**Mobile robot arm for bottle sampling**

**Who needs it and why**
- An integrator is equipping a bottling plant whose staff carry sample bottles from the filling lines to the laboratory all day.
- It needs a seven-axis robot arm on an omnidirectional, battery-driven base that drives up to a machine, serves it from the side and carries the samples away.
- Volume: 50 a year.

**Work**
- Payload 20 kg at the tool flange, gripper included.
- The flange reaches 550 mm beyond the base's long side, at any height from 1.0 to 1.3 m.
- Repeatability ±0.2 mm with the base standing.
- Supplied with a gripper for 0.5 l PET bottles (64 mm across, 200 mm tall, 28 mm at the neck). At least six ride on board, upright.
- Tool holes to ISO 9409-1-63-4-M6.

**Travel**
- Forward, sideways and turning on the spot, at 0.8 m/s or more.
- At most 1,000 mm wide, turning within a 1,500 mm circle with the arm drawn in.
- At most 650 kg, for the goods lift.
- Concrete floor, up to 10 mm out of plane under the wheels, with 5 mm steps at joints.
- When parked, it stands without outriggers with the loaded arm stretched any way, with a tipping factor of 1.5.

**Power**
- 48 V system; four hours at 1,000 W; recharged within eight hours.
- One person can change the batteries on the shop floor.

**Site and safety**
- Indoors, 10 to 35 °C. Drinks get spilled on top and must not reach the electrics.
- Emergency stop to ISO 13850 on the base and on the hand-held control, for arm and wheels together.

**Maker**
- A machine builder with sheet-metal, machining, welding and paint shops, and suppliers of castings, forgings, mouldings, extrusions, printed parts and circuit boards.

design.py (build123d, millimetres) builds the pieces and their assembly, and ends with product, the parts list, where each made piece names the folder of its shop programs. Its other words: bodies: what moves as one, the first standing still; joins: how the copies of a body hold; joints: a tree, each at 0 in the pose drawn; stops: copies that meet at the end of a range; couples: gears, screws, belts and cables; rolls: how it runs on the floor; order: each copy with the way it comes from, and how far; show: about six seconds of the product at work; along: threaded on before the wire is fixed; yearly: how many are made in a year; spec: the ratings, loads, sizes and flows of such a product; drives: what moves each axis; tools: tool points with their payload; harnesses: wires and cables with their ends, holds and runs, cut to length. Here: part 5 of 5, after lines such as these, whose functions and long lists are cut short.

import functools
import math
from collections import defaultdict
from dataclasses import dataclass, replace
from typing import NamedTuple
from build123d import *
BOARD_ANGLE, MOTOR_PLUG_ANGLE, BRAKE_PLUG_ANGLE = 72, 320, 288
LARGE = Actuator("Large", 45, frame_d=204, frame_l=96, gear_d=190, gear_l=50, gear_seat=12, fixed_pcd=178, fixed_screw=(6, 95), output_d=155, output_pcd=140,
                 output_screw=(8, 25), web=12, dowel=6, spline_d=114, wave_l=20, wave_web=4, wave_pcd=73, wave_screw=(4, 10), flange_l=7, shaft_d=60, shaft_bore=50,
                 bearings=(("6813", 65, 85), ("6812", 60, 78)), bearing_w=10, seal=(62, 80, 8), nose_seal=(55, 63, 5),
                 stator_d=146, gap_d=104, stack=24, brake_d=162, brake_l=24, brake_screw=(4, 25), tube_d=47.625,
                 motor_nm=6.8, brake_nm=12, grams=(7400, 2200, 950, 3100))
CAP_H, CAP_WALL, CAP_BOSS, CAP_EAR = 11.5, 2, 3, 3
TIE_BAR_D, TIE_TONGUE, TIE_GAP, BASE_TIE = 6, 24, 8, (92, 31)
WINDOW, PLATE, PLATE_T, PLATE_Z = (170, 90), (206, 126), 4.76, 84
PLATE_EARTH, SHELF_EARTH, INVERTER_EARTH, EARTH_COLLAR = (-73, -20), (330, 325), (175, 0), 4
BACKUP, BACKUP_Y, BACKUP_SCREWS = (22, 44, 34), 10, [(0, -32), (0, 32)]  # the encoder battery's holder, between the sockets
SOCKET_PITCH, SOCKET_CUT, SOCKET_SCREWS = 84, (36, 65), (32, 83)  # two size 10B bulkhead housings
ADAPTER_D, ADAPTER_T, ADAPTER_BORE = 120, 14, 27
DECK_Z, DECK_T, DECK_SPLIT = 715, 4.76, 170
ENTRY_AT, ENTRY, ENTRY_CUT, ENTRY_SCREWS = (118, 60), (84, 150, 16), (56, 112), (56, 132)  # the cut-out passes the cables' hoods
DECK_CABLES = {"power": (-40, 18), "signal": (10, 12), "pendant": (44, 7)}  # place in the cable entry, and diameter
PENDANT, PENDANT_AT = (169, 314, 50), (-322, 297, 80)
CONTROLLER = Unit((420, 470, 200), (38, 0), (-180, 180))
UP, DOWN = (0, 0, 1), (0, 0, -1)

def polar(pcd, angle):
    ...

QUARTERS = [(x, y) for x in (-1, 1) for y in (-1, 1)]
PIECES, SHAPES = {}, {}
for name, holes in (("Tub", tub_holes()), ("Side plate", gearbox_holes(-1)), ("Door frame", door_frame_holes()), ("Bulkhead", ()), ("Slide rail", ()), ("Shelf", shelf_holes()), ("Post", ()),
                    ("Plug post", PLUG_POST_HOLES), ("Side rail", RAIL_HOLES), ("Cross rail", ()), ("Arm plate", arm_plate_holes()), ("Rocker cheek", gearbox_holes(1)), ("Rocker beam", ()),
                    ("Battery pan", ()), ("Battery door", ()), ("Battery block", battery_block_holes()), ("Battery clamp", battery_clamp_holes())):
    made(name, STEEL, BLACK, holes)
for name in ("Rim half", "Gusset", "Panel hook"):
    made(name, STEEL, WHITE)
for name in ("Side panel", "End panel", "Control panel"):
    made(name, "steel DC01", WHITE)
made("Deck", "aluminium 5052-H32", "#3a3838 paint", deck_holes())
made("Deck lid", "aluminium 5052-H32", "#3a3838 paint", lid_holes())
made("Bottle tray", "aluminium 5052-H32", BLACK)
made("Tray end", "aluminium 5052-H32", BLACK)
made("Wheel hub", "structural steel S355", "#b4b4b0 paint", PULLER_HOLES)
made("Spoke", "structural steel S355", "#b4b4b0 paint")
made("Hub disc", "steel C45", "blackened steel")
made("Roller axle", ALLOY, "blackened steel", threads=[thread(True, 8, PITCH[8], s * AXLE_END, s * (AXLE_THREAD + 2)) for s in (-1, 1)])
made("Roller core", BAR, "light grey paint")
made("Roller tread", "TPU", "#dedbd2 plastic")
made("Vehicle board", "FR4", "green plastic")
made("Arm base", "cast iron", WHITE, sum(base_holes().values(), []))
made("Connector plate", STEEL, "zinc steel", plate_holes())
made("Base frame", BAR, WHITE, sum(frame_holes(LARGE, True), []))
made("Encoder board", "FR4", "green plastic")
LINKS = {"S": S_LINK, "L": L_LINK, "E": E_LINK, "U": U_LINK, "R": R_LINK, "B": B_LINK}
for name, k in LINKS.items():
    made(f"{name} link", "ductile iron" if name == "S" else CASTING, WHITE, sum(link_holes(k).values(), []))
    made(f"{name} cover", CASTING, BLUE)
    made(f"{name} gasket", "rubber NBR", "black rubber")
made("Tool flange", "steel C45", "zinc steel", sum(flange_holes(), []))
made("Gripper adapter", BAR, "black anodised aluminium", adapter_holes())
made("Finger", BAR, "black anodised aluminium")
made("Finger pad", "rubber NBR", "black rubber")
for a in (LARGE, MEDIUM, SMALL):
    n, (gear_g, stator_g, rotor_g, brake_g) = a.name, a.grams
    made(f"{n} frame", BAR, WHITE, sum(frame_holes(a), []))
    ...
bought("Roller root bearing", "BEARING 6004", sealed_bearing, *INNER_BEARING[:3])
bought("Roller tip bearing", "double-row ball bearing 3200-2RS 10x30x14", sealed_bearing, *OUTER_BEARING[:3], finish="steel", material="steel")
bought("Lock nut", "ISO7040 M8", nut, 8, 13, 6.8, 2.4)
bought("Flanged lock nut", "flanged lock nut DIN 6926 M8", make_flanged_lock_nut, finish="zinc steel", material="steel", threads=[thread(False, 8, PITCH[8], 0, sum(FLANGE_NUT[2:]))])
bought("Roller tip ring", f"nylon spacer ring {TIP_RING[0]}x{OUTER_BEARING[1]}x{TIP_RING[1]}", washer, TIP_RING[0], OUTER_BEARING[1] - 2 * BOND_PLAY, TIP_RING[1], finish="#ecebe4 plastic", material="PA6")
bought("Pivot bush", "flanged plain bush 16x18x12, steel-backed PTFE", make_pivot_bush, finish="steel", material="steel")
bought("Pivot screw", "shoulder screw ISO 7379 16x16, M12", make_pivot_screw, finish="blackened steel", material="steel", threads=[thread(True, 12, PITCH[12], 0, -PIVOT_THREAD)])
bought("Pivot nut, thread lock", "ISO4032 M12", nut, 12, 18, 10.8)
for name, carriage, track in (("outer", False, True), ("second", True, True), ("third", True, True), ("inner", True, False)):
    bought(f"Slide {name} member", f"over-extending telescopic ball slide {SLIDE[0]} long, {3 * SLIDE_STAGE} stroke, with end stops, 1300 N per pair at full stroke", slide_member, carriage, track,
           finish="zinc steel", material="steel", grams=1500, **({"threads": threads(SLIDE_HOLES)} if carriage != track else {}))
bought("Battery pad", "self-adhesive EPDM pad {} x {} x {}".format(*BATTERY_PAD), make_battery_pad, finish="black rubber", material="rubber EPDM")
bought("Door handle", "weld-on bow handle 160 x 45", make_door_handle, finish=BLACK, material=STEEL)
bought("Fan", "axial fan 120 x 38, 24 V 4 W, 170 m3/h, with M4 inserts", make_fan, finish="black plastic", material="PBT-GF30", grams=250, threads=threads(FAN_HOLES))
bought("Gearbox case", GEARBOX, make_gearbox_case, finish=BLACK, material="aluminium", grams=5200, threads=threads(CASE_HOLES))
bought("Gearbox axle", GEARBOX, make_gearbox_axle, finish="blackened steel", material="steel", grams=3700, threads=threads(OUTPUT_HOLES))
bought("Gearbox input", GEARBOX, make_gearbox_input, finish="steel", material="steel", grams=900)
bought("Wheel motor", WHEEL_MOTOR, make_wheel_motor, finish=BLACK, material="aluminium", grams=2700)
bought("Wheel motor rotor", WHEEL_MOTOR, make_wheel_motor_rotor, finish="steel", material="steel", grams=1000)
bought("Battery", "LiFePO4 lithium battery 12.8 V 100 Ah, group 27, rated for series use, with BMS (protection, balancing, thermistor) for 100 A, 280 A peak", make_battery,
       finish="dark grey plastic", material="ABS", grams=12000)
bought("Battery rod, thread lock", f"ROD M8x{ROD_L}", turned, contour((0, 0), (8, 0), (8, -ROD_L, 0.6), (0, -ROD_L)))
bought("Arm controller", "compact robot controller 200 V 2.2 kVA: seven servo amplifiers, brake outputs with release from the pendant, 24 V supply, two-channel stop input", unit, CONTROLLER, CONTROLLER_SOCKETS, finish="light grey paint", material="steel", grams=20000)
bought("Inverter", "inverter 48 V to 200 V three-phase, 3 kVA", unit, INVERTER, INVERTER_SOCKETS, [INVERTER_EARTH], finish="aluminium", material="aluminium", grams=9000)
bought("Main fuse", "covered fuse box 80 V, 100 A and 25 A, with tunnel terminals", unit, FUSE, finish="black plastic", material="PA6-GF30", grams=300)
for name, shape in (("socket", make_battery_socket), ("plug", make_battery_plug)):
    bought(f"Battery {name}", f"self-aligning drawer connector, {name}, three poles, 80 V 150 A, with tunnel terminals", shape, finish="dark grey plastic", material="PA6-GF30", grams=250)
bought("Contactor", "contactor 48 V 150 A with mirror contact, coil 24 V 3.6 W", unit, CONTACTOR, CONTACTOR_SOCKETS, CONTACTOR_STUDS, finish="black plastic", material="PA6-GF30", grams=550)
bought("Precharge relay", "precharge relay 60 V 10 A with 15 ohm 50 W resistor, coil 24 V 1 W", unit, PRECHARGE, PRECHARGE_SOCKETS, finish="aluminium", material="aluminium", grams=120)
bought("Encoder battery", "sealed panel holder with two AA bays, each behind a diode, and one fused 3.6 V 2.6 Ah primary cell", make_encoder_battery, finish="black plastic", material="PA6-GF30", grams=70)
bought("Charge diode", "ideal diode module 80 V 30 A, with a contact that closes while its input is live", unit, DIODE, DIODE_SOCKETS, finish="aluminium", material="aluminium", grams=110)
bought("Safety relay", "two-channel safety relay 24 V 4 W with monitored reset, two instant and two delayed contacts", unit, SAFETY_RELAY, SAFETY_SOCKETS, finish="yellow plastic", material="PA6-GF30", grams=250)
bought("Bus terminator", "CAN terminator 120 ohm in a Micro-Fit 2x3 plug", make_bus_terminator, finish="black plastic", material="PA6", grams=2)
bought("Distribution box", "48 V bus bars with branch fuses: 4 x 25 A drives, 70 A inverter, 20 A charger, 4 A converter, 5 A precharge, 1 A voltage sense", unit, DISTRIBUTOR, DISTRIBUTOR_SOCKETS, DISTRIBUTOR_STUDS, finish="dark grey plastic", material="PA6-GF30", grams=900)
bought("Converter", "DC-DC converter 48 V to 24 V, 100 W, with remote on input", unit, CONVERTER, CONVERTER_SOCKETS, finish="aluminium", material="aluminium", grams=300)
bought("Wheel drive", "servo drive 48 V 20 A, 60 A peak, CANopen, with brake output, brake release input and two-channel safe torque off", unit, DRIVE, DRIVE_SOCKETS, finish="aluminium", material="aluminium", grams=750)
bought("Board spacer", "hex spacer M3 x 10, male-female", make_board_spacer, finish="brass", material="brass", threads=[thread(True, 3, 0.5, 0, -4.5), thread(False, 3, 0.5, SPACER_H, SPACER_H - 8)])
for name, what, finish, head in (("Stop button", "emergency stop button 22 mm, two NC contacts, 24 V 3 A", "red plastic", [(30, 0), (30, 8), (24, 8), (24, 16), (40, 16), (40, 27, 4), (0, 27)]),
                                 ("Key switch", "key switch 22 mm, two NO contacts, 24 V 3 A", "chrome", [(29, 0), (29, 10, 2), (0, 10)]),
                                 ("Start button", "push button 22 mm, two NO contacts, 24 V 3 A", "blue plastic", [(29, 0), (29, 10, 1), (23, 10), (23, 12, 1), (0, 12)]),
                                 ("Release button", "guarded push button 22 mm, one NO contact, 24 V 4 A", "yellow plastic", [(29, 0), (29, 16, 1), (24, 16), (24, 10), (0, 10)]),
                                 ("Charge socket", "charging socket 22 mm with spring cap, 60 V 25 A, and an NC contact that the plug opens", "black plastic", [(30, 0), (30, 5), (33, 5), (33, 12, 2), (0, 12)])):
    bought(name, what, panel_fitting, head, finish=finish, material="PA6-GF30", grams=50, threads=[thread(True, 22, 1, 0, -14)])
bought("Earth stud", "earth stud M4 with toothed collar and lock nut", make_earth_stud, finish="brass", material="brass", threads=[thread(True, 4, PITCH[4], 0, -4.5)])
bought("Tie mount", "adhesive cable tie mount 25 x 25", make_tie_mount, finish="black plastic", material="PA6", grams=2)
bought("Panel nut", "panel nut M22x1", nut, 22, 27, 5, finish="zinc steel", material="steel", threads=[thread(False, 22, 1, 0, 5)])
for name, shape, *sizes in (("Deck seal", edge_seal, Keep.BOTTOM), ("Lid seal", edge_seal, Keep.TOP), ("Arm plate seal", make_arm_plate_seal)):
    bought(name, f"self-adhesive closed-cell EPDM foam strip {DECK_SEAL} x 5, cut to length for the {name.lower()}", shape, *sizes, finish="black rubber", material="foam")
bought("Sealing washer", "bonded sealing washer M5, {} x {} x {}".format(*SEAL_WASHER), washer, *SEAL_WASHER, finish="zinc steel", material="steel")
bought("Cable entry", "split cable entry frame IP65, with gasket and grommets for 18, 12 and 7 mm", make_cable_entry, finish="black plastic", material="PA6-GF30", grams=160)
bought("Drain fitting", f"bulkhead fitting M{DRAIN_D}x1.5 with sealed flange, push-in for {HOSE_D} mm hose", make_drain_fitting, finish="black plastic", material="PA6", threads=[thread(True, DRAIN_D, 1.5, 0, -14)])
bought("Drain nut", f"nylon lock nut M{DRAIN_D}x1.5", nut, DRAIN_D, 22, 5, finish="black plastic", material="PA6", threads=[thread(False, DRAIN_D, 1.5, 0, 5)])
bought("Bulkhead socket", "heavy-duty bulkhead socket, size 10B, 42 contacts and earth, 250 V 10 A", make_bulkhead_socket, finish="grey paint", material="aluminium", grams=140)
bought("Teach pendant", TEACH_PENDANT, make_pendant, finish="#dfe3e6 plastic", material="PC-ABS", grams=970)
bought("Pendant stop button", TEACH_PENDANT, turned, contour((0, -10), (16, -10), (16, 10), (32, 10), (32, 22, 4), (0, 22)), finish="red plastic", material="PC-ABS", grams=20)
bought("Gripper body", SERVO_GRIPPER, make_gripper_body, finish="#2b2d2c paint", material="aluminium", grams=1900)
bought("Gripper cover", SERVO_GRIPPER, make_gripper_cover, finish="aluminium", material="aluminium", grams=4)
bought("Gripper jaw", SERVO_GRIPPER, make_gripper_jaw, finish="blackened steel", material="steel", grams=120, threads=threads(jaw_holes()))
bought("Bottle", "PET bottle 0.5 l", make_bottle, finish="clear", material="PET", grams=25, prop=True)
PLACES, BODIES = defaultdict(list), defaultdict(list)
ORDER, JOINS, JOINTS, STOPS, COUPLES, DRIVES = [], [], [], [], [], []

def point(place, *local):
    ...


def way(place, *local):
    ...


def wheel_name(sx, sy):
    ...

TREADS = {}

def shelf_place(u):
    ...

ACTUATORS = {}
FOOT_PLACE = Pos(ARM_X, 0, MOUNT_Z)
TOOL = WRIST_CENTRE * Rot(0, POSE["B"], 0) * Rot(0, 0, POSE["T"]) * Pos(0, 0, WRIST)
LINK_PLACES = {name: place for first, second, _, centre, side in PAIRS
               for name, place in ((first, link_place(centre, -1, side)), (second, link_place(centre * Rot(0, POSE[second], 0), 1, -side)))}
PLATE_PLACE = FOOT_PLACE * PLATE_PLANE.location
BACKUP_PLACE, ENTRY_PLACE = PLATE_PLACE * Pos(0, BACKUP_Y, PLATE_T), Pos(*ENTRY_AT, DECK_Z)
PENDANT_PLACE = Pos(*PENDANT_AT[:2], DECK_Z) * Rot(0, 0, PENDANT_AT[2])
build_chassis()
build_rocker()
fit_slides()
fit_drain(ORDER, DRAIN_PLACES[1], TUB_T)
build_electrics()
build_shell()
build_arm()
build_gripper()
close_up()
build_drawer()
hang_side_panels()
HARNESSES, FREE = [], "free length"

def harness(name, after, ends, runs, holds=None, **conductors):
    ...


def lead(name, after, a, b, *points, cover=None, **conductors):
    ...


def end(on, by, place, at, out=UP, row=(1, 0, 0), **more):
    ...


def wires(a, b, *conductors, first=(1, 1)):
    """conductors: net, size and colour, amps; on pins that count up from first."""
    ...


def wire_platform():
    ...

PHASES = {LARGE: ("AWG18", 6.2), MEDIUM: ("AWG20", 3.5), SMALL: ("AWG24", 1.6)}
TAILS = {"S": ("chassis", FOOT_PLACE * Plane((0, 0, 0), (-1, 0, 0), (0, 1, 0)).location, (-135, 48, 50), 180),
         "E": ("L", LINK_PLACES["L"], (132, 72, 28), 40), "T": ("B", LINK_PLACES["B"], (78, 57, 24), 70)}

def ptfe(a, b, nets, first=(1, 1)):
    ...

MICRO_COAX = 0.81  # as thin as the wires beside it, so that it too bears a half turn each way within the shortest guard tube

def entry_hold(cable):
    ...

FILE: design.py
def wire_arm():
    """The arm's harness is made up on its two sockets, threaded from the base through all seven bores and tied once in each link; two cables join it to the controller.
    From tie to tie it is single wires, loose and greased, with no jacket or sleeve, so that each twists by itself."""
    ends, runs, conductors, screened, cores = {}, [], [], [], {"power": [], "signal": [], "backup": []}
    holds = {"base": {"tie": "Arm base-1", "at": point(FOOT_PLACE, BASE_TIE[0], 0, BASE_TIE[1]), "along": [-1, 0, 0]}}

    def connect(to, nets, source="power", first=1):
        conductors.extend(ptfe(source, to, nets, (len(cores[source]) + 1, first)))
        cores[source] += nets

    def connect_data(to, *nets):
        """Each micro-coax ends in a soldered AWG28 tail under shrink tube, which takes the crimp."""
        for far, (net, colour) in enumerate(zip(nets, ("white", "blue")), 3):
            cores["signal"].append((net, "AWG28", colour, 0.03))
            screened.append({"kind": "coax", "d": MICRO_COAX, "from": "signal", "to": to, "cores": [[net, str(len(cores["signal"])), str(far), f"{colour} 0.08 mm2", 0.03]]})

    for name, k in LINKS.items():
        x, y, slope = k.tie
        holds[name] = {"tie": f"{name} link-1", "at": point(LINK_PLACES[name], x, y, 0), "along": way(LINK_PLACES[name], *polar(2 if k.holds_frames else -2, -slope), 0)}
    chain = ["base", *LINKS, "tool"]
    for (axis, (a, place, motor, holder, board, lid)), before, after in zip(ACTUATORS.items(), chain, chain[1:]):
        (size, amps), pitching = PHASES[a], axis in "LUB"
        near, label = after if pitching else before, {"keyed": "by axis label"}
        rating = {"amps": 8.5 if a is LARGE else 5}  # the contacts for AWG18 are the high-current kind
        plugs = {key: end(on, by, place * Rot(0, 0, angle), (a.plug_pcd / 2, 0, -a.brake_back - z), DOWN, (0, 1, 0), **label, **more)
                 for key, on, by, angle, z, more in (("motor", motor, "Micro-Fit 2x2", MOTOR_PLUG_ANGLE, 6, rating), ("brake", holder, "JST PH 2", BRAKE_PLUG_ANGLE, CAP_H, {}))}
        plugs["encoder"] = {"board": board, "ref": "J1", **label}
        phases = [*[(f"{axis}_{p}", size, c, amps) for p, c in zip("UVW", ("red", "white", "blue"))], ("PE", size, "green-yellow", 0)]
        coil = [(f"{axis}_BRAKE+", "AWG26", "yellow", 0.5), (f"{axis}_BRAKE-", "AWG26", "brown", 0.5)]
        data = [("+5V", "red"), ("GND", "black"), (f"{axis}_B>DATA_B", "white"), (f"{axis}_A>DATA_A", "blue"), ("BACKUP", "orange")]
        if axis in TAILS:
            body, frame, (x, y, z), angle = TAILS[axis]
            dx, dz = polar(2, angle)
            pairs = {key: [{"body": body, "by": by, "at": point(frame, x, y, side * z), "out": way(frame, s * dx, 0, s * side * dz), "row": way(frame, 0, 1, 0), "mates": mate, **label, **more}
                           for s, mate in ((-1, f"{axis} {key} tail.a"), (1, f"Arm.{axis} {key}"))]
                     for key, by, side, more in (("motor", "Micro-Fit 2x3", -1, rating), ("encoder", "JST SM 5", 1, {}))}
            harness(f"{axis} motor tail", lid, {"a": pairs["motor"][1], "motor": plugs["motor"], "brake": plugs["brake"]}, [["a", FREE, "motor"], ["a", FREE, "brake"]],
                    wires=ptfe("a", "motor", phases) + ptfe("a", "brake", coil, (5, 1)))
            lead(f"{axis} encoder tail", lid, pairs["encoder"][1], plugs["encoder"], cover="twisted", wires=ptfe("a", "b", [(net, "AWG28", c, 0.1) for net, c in data]))
            plugs, data = {key: halves[0] for key, halves in pairs.items()}, [(net.partition(">")[0], c) for net, c in data]
            connect(f"{axis} motor", phases + coil)
        else:
            connect(f"{axis} motor", phases)
            connect(f"{axis} brake", coil)
        for n, source in ((1, "signal"), (2, "backup"), (5, "backup")):
            connect(f"{axis} encoder", [(data[n - 1][0], "AWG28", data[n - 1][1], 0.1)], source, n)
        connect_data(f"{axis} encoder", data[2][0], data[3][0])
        ends.update({f"{axis} {key}": fitting for key, fitting in plugs.items()})
        bore = [point(place, 0, 0, z) for z in (-a.brake_back - CAP_H, 0)]
        runs.append([before, FREE, *(bore[::-1] if pitching else bore), after])
        runs += [[near, FREE, f"{axis} {key}"] for key in plugs]
    ends["tool"] = end("Gripper body-1", "Micro-Fit 2x2", TOOL, (0, 0, ADAPTER_T - 3), DOWN)
    connect("tool", [("TOOL_24V", "AWG26", "orange", 1.5), ("TOOL_0V", "AWG26", "grey", 1.5)], "signal")
    connect_data("tool", "TOOL_A", "TOOL_B")
    # The encoders' grounds meet in the battery holder's socket, so that the cell's circuit is closed inside the arm.
    ends["backup"] = end("Encoder battery-1", "JST PHD 16", BACKUP_PLACE, (0, 0, -BACKUP[2]), DOWN, (0, 1, 0))
    connect("backup", 2 * [("GND", "AWG24", "black", 0.4)], "signal", len(cores["backup"]) + 1)
    runs.append(["backup", FREE, "base"])
    for n, (socket, s) in enumerate((("power", -1), ("signal", 1)), 1):
        place = PLATE_PLACE * Pos(s * SOCKET_PITCH / 2, 0, PLATE_T)
        pins = {str(i + 1): point(place, 4 * (i % 6 - 2.5), 4 * (i // 6 - 3), -8) for i in range(len(cores[socket]))}
        ends[socket] = end(f"Bulkhead socket-{n}", "lead", place, (0, 0, -8), DOWN, pins=pins)
        runs.insert(0, [socket, FREE, "base"])
        y, hood = ENTRY_AT[1] + DECK_CABLES[socket][0], {"amps": 10, "keyed": "coding pins"}
        harness(f"Arm {socket} cable", "@connector plate", {"a": end("Arm controller-1", "heavy-duty 42", shelf_place(CONTROLLER), (CONTROLLER.size[0] / 2, 65 + 45 * s, 60), (1, 0, 0), UP, **hood),
                                                            "b": end(f"Bulkhead socket-{n}", "heavy-duty 42", place, (0, 0, 22), UP, (0, 1, 0), **hood)},
                [["a", FREE, [415, y + 10 + 10 * s, 490], [320, y, 595], [220, y, 600], "entry", FREE, "b"]], {"entry": entry_hold(socket)},
                cables=[{"kind": f"{len(cores[socket])}x{0.75 if socket == 'power' else 0.25} screened cable", "d": DECK_CABLES[socket][1], "from": "a", "to": "b",
                         "cores": [[net.partition(">")[0], str(i), str(i), colour + " 1 mm2" * (amps > 5), amps] for i, (net, _, colour, amps) in enumerate(cores[socket], 1)]}])
    harness("Arm", "@tool flange", ends, runs, holds, wires=conductors, cables=screened)
    lead("Arm base earth", "Earth stud-2", end("Bulkhead socket-1", "screw", PLATE_PLACE, (-SOCKET_PITCH / 2, 26, PLATE_T - 8), DOWN),
         end("Earth stud-2", "ring M4", PLATE_PLACE, (*PLATE_EARTH, -EARTH_COLLAR), (0, 1, 0), DOWN), wires=wires("a", "b", ("PE", "1.5 mm2 flex green-yellow", 0)))


HANK_AT, HANK_D, HANK_TURNS, PENDANT_CABLE = (20, 305), 184, 12, DECK_CABLES["pendant"][1]


def wire_pendant():
    """8 m of cable, so that the operator stands outside the arm's reach; the cable entry grips it, and its slack lies coiled on the deck."""
    coil = [Vector(*HANK_AT, DECK_Z + PENDANT_CABLE / 2 + 0.5 + (PENDANT_CABLE + 0.5) * angle / 360) + polar(HANK_D, angle) for angle in range(0, 360 * HANK_TURNS + 91, 30)]
    harness("Pendant cable", "@connector plate", {"a": end("Arm controller-1", "M12 12", shelf_place(CONTROLLER), (CONTROLLER.size[0] / 2, 190, 130), (1, 0, 0), UP),
                                                  "b": end("Teach pendant-1", "lead", PENDANT_PLACE, (0, -PENDANT[1] / 2, 16), (0, -1, 0))},
            [["a", FREE, [350, 180, 515], [270, 150, 585], [160, 115, 605], "entry", FREE, [118, 150, 780], [114, 215, 738], *[[round(v, 1) for v in p] for p in coil], [-100, 320, 760], "b"]],
            {"entry": entry_hold("pendant")}, cables=[{"kind": "12x0.14 screened cable", "d": PENDANT_CABLE, "from": "a", "to": "b", "amps": 0.5}])


wire_platform()
wire_arm()
wire_pendant()


def copies(piece):
    shape = SHAPES[piece]()
    return [place * shape for place in PLACES[piece]]


if __name__ == "__main__":
    assembly = Compound(children=[
        *copies("Tub"),  # Tub
        *copies("Bulkhead"),  # Bulkhead
        *copies("Side plate"),  # Side plate
        *copies("Door frame"),  # Door frame
        *copies("Slide rail"),  # Slide rail
        *copies("Shelf"),  # Shelf
        *copies("Post"),  # Post
        *copies("Plug post"),  # Plug post
        *copies("Side rail"),  # Side rail
        *copies("Cross rail"),  # Cross rail
        *copies("Arm plate"),  # Arm plate
        *copies("Rocker cheek"),  # Rocker cheek
        *copies("Rocker beam"),  # Rocker beam
        *copies("Pivot bush"),  # Pivot bush
        *copies("Pivot screw"),  # Pivot screw
        *copies("Pivot nut, thread lock"),  # Pivot nut, thread lock
        *copies("Slide outer member"),  # Slide outer member
        *copies("Slide second member"),  # Slide second member
        *copies("Slide third member"),  # Slide third member
        *copies("Button screw M6x12, thread lock"),  # Button screw M6x12, thread lock
        *copies("Battery plug"),  # Battery plug
        *copies("Button screw M5x8, thread lock"),  # Button screw M5x8, thread lock
        *copies("Drain fitting"),  # Drain fitting
        *copies("Drain nut"),  # Drain nut
        *copies("Wheel drive"),  # Wheel drive
        *copies("Bus terminator"),  # Bus terminator
        *copies("Gearbox case"),  # Gearbox case
        *copies("Gearbox axle"),  # Gearbox axle
        *copies("Gearbox input"),  # Gearbox input
        *copies("Wheel motor"),  # Wheel motor
        *copies("Wheel motor rotor"),  # Wheel motor rotor
        *copies("Cap screw M6x20, thread lock"),  # Cap screw M6x20, thread lock
        *copies("Cap screw M8x20, thread lock"),  # Cap screw M8x20, thread lock
        *copies("Wheel hub"),  # Wheel hub
        *copies("Spoke"),  # Spoke
        *copies("Roller axle"),  # Roller axle
        *copies("Circlip 25"),  # Circlip 25
        *copies("Roller core"),  # Roller core
        *copies("Roller tread"),  # Roller tread
        *copies("Roller root bearing"),  # Roller root bearing
        *copies("Roller tip bearing"),  # Roller tip bearing
        *copies("Flanged lock nut"),  # Flanged lock nut
        *copies("Roller tip ring"),  # Roller tip ring
        *copies("Hub disc"),  # Hub disc
        *copies("Bright cap screw M8x30, thread lock"),  # Bright cap screw M8x30, thread lock
        *copies("Arm controller"),  # Arm controller
        *copies("Inverter"),  # Inverter
        *copies("Contactor"),  # Contactor
        *copies("Precharge relay"),  # Precharge relay
        *copies("Distribution box"),  # Distribution box
        *copies("Converter"),  # Converter
        *copies("Charge diode"),  # Charge diode
        *copies("Safety relay"),  # Safety relay
        *copies("Earth stud"),  # Earth stud
        *copies("Board spacer"),  # Board spacer
        *copies("Vehicle board"),  # Vehicle board
        *copies("Cap screw M3x8, thread lock"),  # Cap screw M3x8, thread lock
        *copies("Rim half"),  # Rim half
        *copies("Control panel"),  # Control panel
        *copies("Gusset"),  # Gusset
        *copies("End panel"),  # End panel
        *copies("Button screw M5x10, thread lock"),  # Button screw M5x10, thread lock
        *copies("Stop button"),  # Stop button
        *copies("Panel nut"),  # Panel nut
        *copies("Key switch"),  # Key switch
        *copies("Start button"),  # Start button
        *copies("Release button"),  # Release button
        *copies("Charge socket"),  # Charge socket
        *copies("Fan"),  # Fan
        *copies("Button screw M4x10, thread lock"),  # Button screw M4x10, thread lock
        *copies("Deck"),  # Deck
        *copies("Deck seal"),  # Deck seal
        *copies("Arm plate seal"),  # Arm plate seal
        *copies("Sealing washer"),  # Sealing washer

        *copies("Button screw M5x12, thread lock"),  # Button screw M5x12, thread lock
        *copies("Dowel 8x20"),  # Dowel 8x20
        *copies("Arm base"),  # Arm base
        *copies("Cap screw M12x35, thread lock"),  # Cap screw M12x35, thread lock
        *copies("Dowel 6x12"),  # Dowel 6x12
        *copies("Base frame"),  # Base frame
        *copies("Dowel 4x12"),  # Dowel 4x12
        *copies("Large oil seal"),  # Large oil seal
        *copies("Large shaft"),  # Large shaft
        *copies("Large front bearing inner ring"),  # Large front bearing inner ring
        *copies("Large front bearing outer ring"),  # Large front bearing outer ring
        *copies("Large rear bearing inner ring"),  # Large rear bearing inner ring
        *copies("Large rear bearing outer ring"),  # Large rear bearing outer ring
        *copies("Spiral ring 60"),  # Spiral ring 60
        *copies("Large stator"),  # Large stator
        *copies("Large rotor"),  # Large rotor
        *copies("Large brake"),  # Large brake
        *copies("Large brake disc"),  # Large brake disc
        *copies("Cap screw M4x25, thread lock"),  # Cap screw M4x25, thread lock
        *copies("Encoder board"),  # Encoder board
        *copies("Cap screw M2.5x6, thread lock"),  # Cap screw M2.5x6, thread lock
        *copies("Large pole ring"),  # Large pole ring
        *copies("Large encoder cap"),  # Large encoder cap
        *copies("Large flexspline"),  # Large flexspline
        *copies("Large circular spline"),  # Large circular spline
        *copies("Large wave generator"),  # Large wave generator
        *copies("Large reducer O-ring"),  # Large reducer O-ring
        *copies("Large bush O-ring"),  # Large bush O-ring
        *copies("Cap screw M4x10, thread lock"),  # Cap screw M4x10, thread lock
        *copies("Cap screw M6x50, thread lock"),  # Cap screw M6x50, thread lock
        *copies("Large guide bush"),  # Large guide bush
        *copies("Large nose seal"),  # Large nose seal
        *copies("Large guard tube"),  # Large guard tube
        *copies("Cap screw M8x30, thread lock"),  # Cap screw M8x30, thread lock
        *copies("S link"),  # S link
        *copies("Cap screw M8x25, thread lock"),  # Cap screw M8x25, thread lock
        *copies("Large blanking plug"),  # Large blanking plug
        *copies("L link"),  # L link
        *copies("Large frame"),  # Large frame
        *copies("Cap screw M3x45, thread lock"),  # Cap screw M3x45, thread lock
        *copies("Cap screw M6x95, thread lock"),  # Cap screw M6x95, thread lock
        *copies("Dowel 5x10"),  # Dowel 5x10
        *copies("Medium frame"),  # Medium frame
        *copies("Medium oil seal"),  # Medium oil seal
        *copies("Medium shaft"),  # Medium shaft
        *copies("Medium front bearing inner ring"),  # Medium front bearing inner ring
        *copies("Medium front bearing outer ring"),  # Medium front bearing outer ring
        *copies("Medium rear bearing inner ring"),  # Medium rear bearing inner ring
        *copies("Medium rear bearing outer ring"),  # Medium rear bearing outer ring
        *copies("Spiral ring 45"),  # Spiral ring 45
        *copies("Medium stator"),  # Medium stator
        *copies("Medium rotor"),  # Medium rotor
        *copies("Medium brake"),  # Medium brake
        *copies("Medium brake disc"),  # Medium brake disc
        *copies("Cap screw M3x20, thread lock"),  # Cap screw M3x20, thread lock
        *copies("Medium pole ring"),  # Medium pole ring
        *copies("Medium encoder cap"),  # Medium encoder cap
        *copies("Medium flexspline"),  # Medium flexspline
        *copies("Medium circular spline"),  # Medium circular spline
        *copies("Medium wave generator"),  # Medium wave generator
        *copies("Medium reducer O-ring"),  # Medium reducer O-ring
        *copies("Medium bush O-ring"),  # Medium bush O-ring
        *copies("Cap screw M3x35, thread lock"),  # Cap screw M3x35, thread lock
        *copies("Medium guide bush"),  # Medium guide bush
        *copies("Medium nose seal"),  # Medium nose seal
        *copies("Medium guard tube"),  # Medium guard tube
        *copies("Cap screw M5x75, thread lock"),  # Cap screw M5x75, thread lock
        *copies("E link"),  # E link
        *copies("Medium blanking plug"),  # Medium blanking plug
        *copies("U link"),  # U link
        *copies("Dowel 4x8"),  # Dowel 4x8
        *copies("Small frame"),  # Small frame
        *copies("Small oil seal"),  # Small oil seal
        *copies("Small shaft"),  # Small shaft
        *copies("Small front bearing inner ring"),  # Small front bearing inner ring
        *copies("Small front bearing outer ring"),  # Small front bearing outer ring
        *copies("Small rear bearing inner ring"),  # Small rear bearing inner ring
        *copies("Small rear bearing outer ring"),  # Small rear bearing outer ring
        *copies("Spiral ring 35"),  # Spiral ring 35
        *copies("Small stator"),  # Small stator
        *copies("Small rotor"),  # Small rotor
        *copies("Small brake"),  # Small brake
        *copies("Small brake disc"),  # Small brake disc
        *copies("Cap screw M3x16, thread lock"),  # Cap screw M3x16, thread lock
        *copies("Small pole ring"),  # Small pole ring
        *copies("Small encoder cap"),  # Small encoder cap
        *copies("Small flexspline"),  # Small flexspline
        *copies("Small circular spline"),  # Small circular spline
        *copies("Small wave generator"),  # Small wave generator
        *copies("Small reducer O-ring"),  # Small reducer O-ring
        *copies("Small bush O-ring"),  # Small bush O-ring
        *copies("Button screw M3x8, thread lock"),  # Button screw M3x8, thread lock
        *copies("Cap screw M3x25, thread lock"),  # Cap screw M3x25, thread lock
        *copies("Small guide bush"),  # Small guide bush
        *copies("Small nose seal"),  # Small nose seal
        *copies("Small guard tube"),  # Small guard tube
        *copies("Cap screw M4x55, thread lock"),  # Cap screw M4x55, thread lock
        *copies("R link"),  # R link
        *copies("Cap screw M5x16, thread lock"),  # Cap screw M5x16, thread lock
        *copies("Small blanking plug"),  # Small blanking plug
        *copies("B link"),  # B link
        *copies("Fast flexspline"),  # Fast flexspline
        *copies("Fast circular spline"),  # Fast circular spline
        *copies("Fast wave generator"),  # Fast wave generator
        *copies("Tool flange"),  # Tool flange
        *copies("Gripper adapter"),  # Gripper adapter
        *copies("Cap screw M6x16, thread lock"),  # Cap screw M6x16, thread lock
        *copies("Gripper body"),  # Gripper body
        *copies("Gripper jaw"),  # Gripper jaw
        *copies("Gripper cover"),  # Gripper cover
        *copies("Finger"),  # Finger
        *copies("Finger pad"),  # Finger pad
        *copies("Bottle"),  # Bottle
        *copies("Connector plate"),  # Connector plate
        *copies("Bulkhead socket"),  # Bulkhead socket
        *copies("Cap screw M4x8, thread lock"),  # Cap screw M4x8, thread lock
        *copies("Encoder battery"),  # Encoder battery
        *copies("Cap screw M4x12, thread lock"),  # Cap screw M4x12, thread lock
        *copies("Cable entry"),  # Cable entry
        *copies("Cap screw M4x20, thread lock"),  # Cap screw M4x20, thread lock
        *copies("S gasket"),  # S gasket
        *copies("S cover"),  # S cover
        *copies("L gasket"),  # L gasket
        *copies("L cover"),  # L cover
        *copies("E gasket"),  # E gasket
        *copies("E cover"),  # E cover
        *copies("U gasket"),  # U gasket
        *copies("U cover"),  # U cover
        *copies("R gasket"),  # R gasket
        *copies("R cover"),  # R cover
        *copies("B gasket"),  # B gasket
        *copies("B cover"),  # B cover
        *copies("Deck lid"),  # Deck lid
        *copies("Lid seal"),  # Lid seal
        *copies("Bottle tray"),  # Bottle tray
        *copies("Tray end"),  # Tray end
        *copies("Cap screw M4x6, thread lock"),  # Cap screw M4x6, thread lock
        *copies("Teach pendant"),  # Teach pendant
        *copies("Pendant stop button"),  # Pendant stop button
        *copies("Battery pan"),  # Battery pan
        *copies("Battery block"),  # Battery block
        *copies("Battery door"),  # Battery door
        *copies("Door handle"),  # Door handle
        *copies("Slide inner member"),  # Slide inner member
        *copies("Button screw M6x10, thread lock"),  # Button screw M6x10, thread lock
        *copies("Battery rod, thread lock"),  # Battery rod, thread lock
        *copies("Battery pad"),  # Battery pad
        *copies("Battery"),  # Battery
        *copies("Battery clamp"),  # Battery clamp
        *copies("Lock nut"),  # Lock nut
        *copies("Main fuse"),  # Main fuse
        *copies("Battery socket"),  # Battery socket
        *copies("Cap screw M8x16, thread lock"),  # Cap screw M8x16, thread lock
        *copies("Side panel"),  # Side panel
        *copies("Panel hook"),  # Panel hook
        *copies("Tie mount"),  # Tie mount
    ])

WHEELS = [wheel_name(*q) for q in QUARTERS]
product = {
    "name": "Seven-axis robot arm on an omnidirectional Mecanum wheel platform",
    "yearly": 50,
    "pieces": PIECES,
    "bodies": dict(BODIES),
    "joins": JOINS,
    "joints": JOINTS,
    "stops": STOPS,
    "couples": COUPLES,
    "drives": DRIVES,
    "rolls": {"along": [1, 0, 0], "wheels": [[wheel, *TREADS[wheel]] for wheel in WHEELS]},
    "tools": [{"on": "Tool flange-1", "at": point(TOOL, 0, 0, 0), "payload_kg": 20}],
    "harnesses": HARNESSES,
    "order": ORDER,
    "show": [{"move": {"roll": 400, "L": -30, "U": 25, "B": 20}, "seconds": 1.5},
             {"move": {"S": -90, "L": 20, "U": -10, "B": -60}, "seconds": 1.5},
             {"move": {"S": -120, "E": 50, "R": -60, "T": 180}, "seconds": 1.2},
             {"move": {"S": 0, "L": -10, "E": 0, "U": 25, "R": 0, "B": 25, "T": 0}, "seconds": 1.6},
             {"move": {"roll": 0, "L": 0, "U": 0, "B": 0}, "seconds": 1.2}],
    "spec": {"grams": 566000, "volts": 48, "watts": 1000, "run_hours": 4, "mates": [["Tool flange-1", "PCD 63"]]},
}
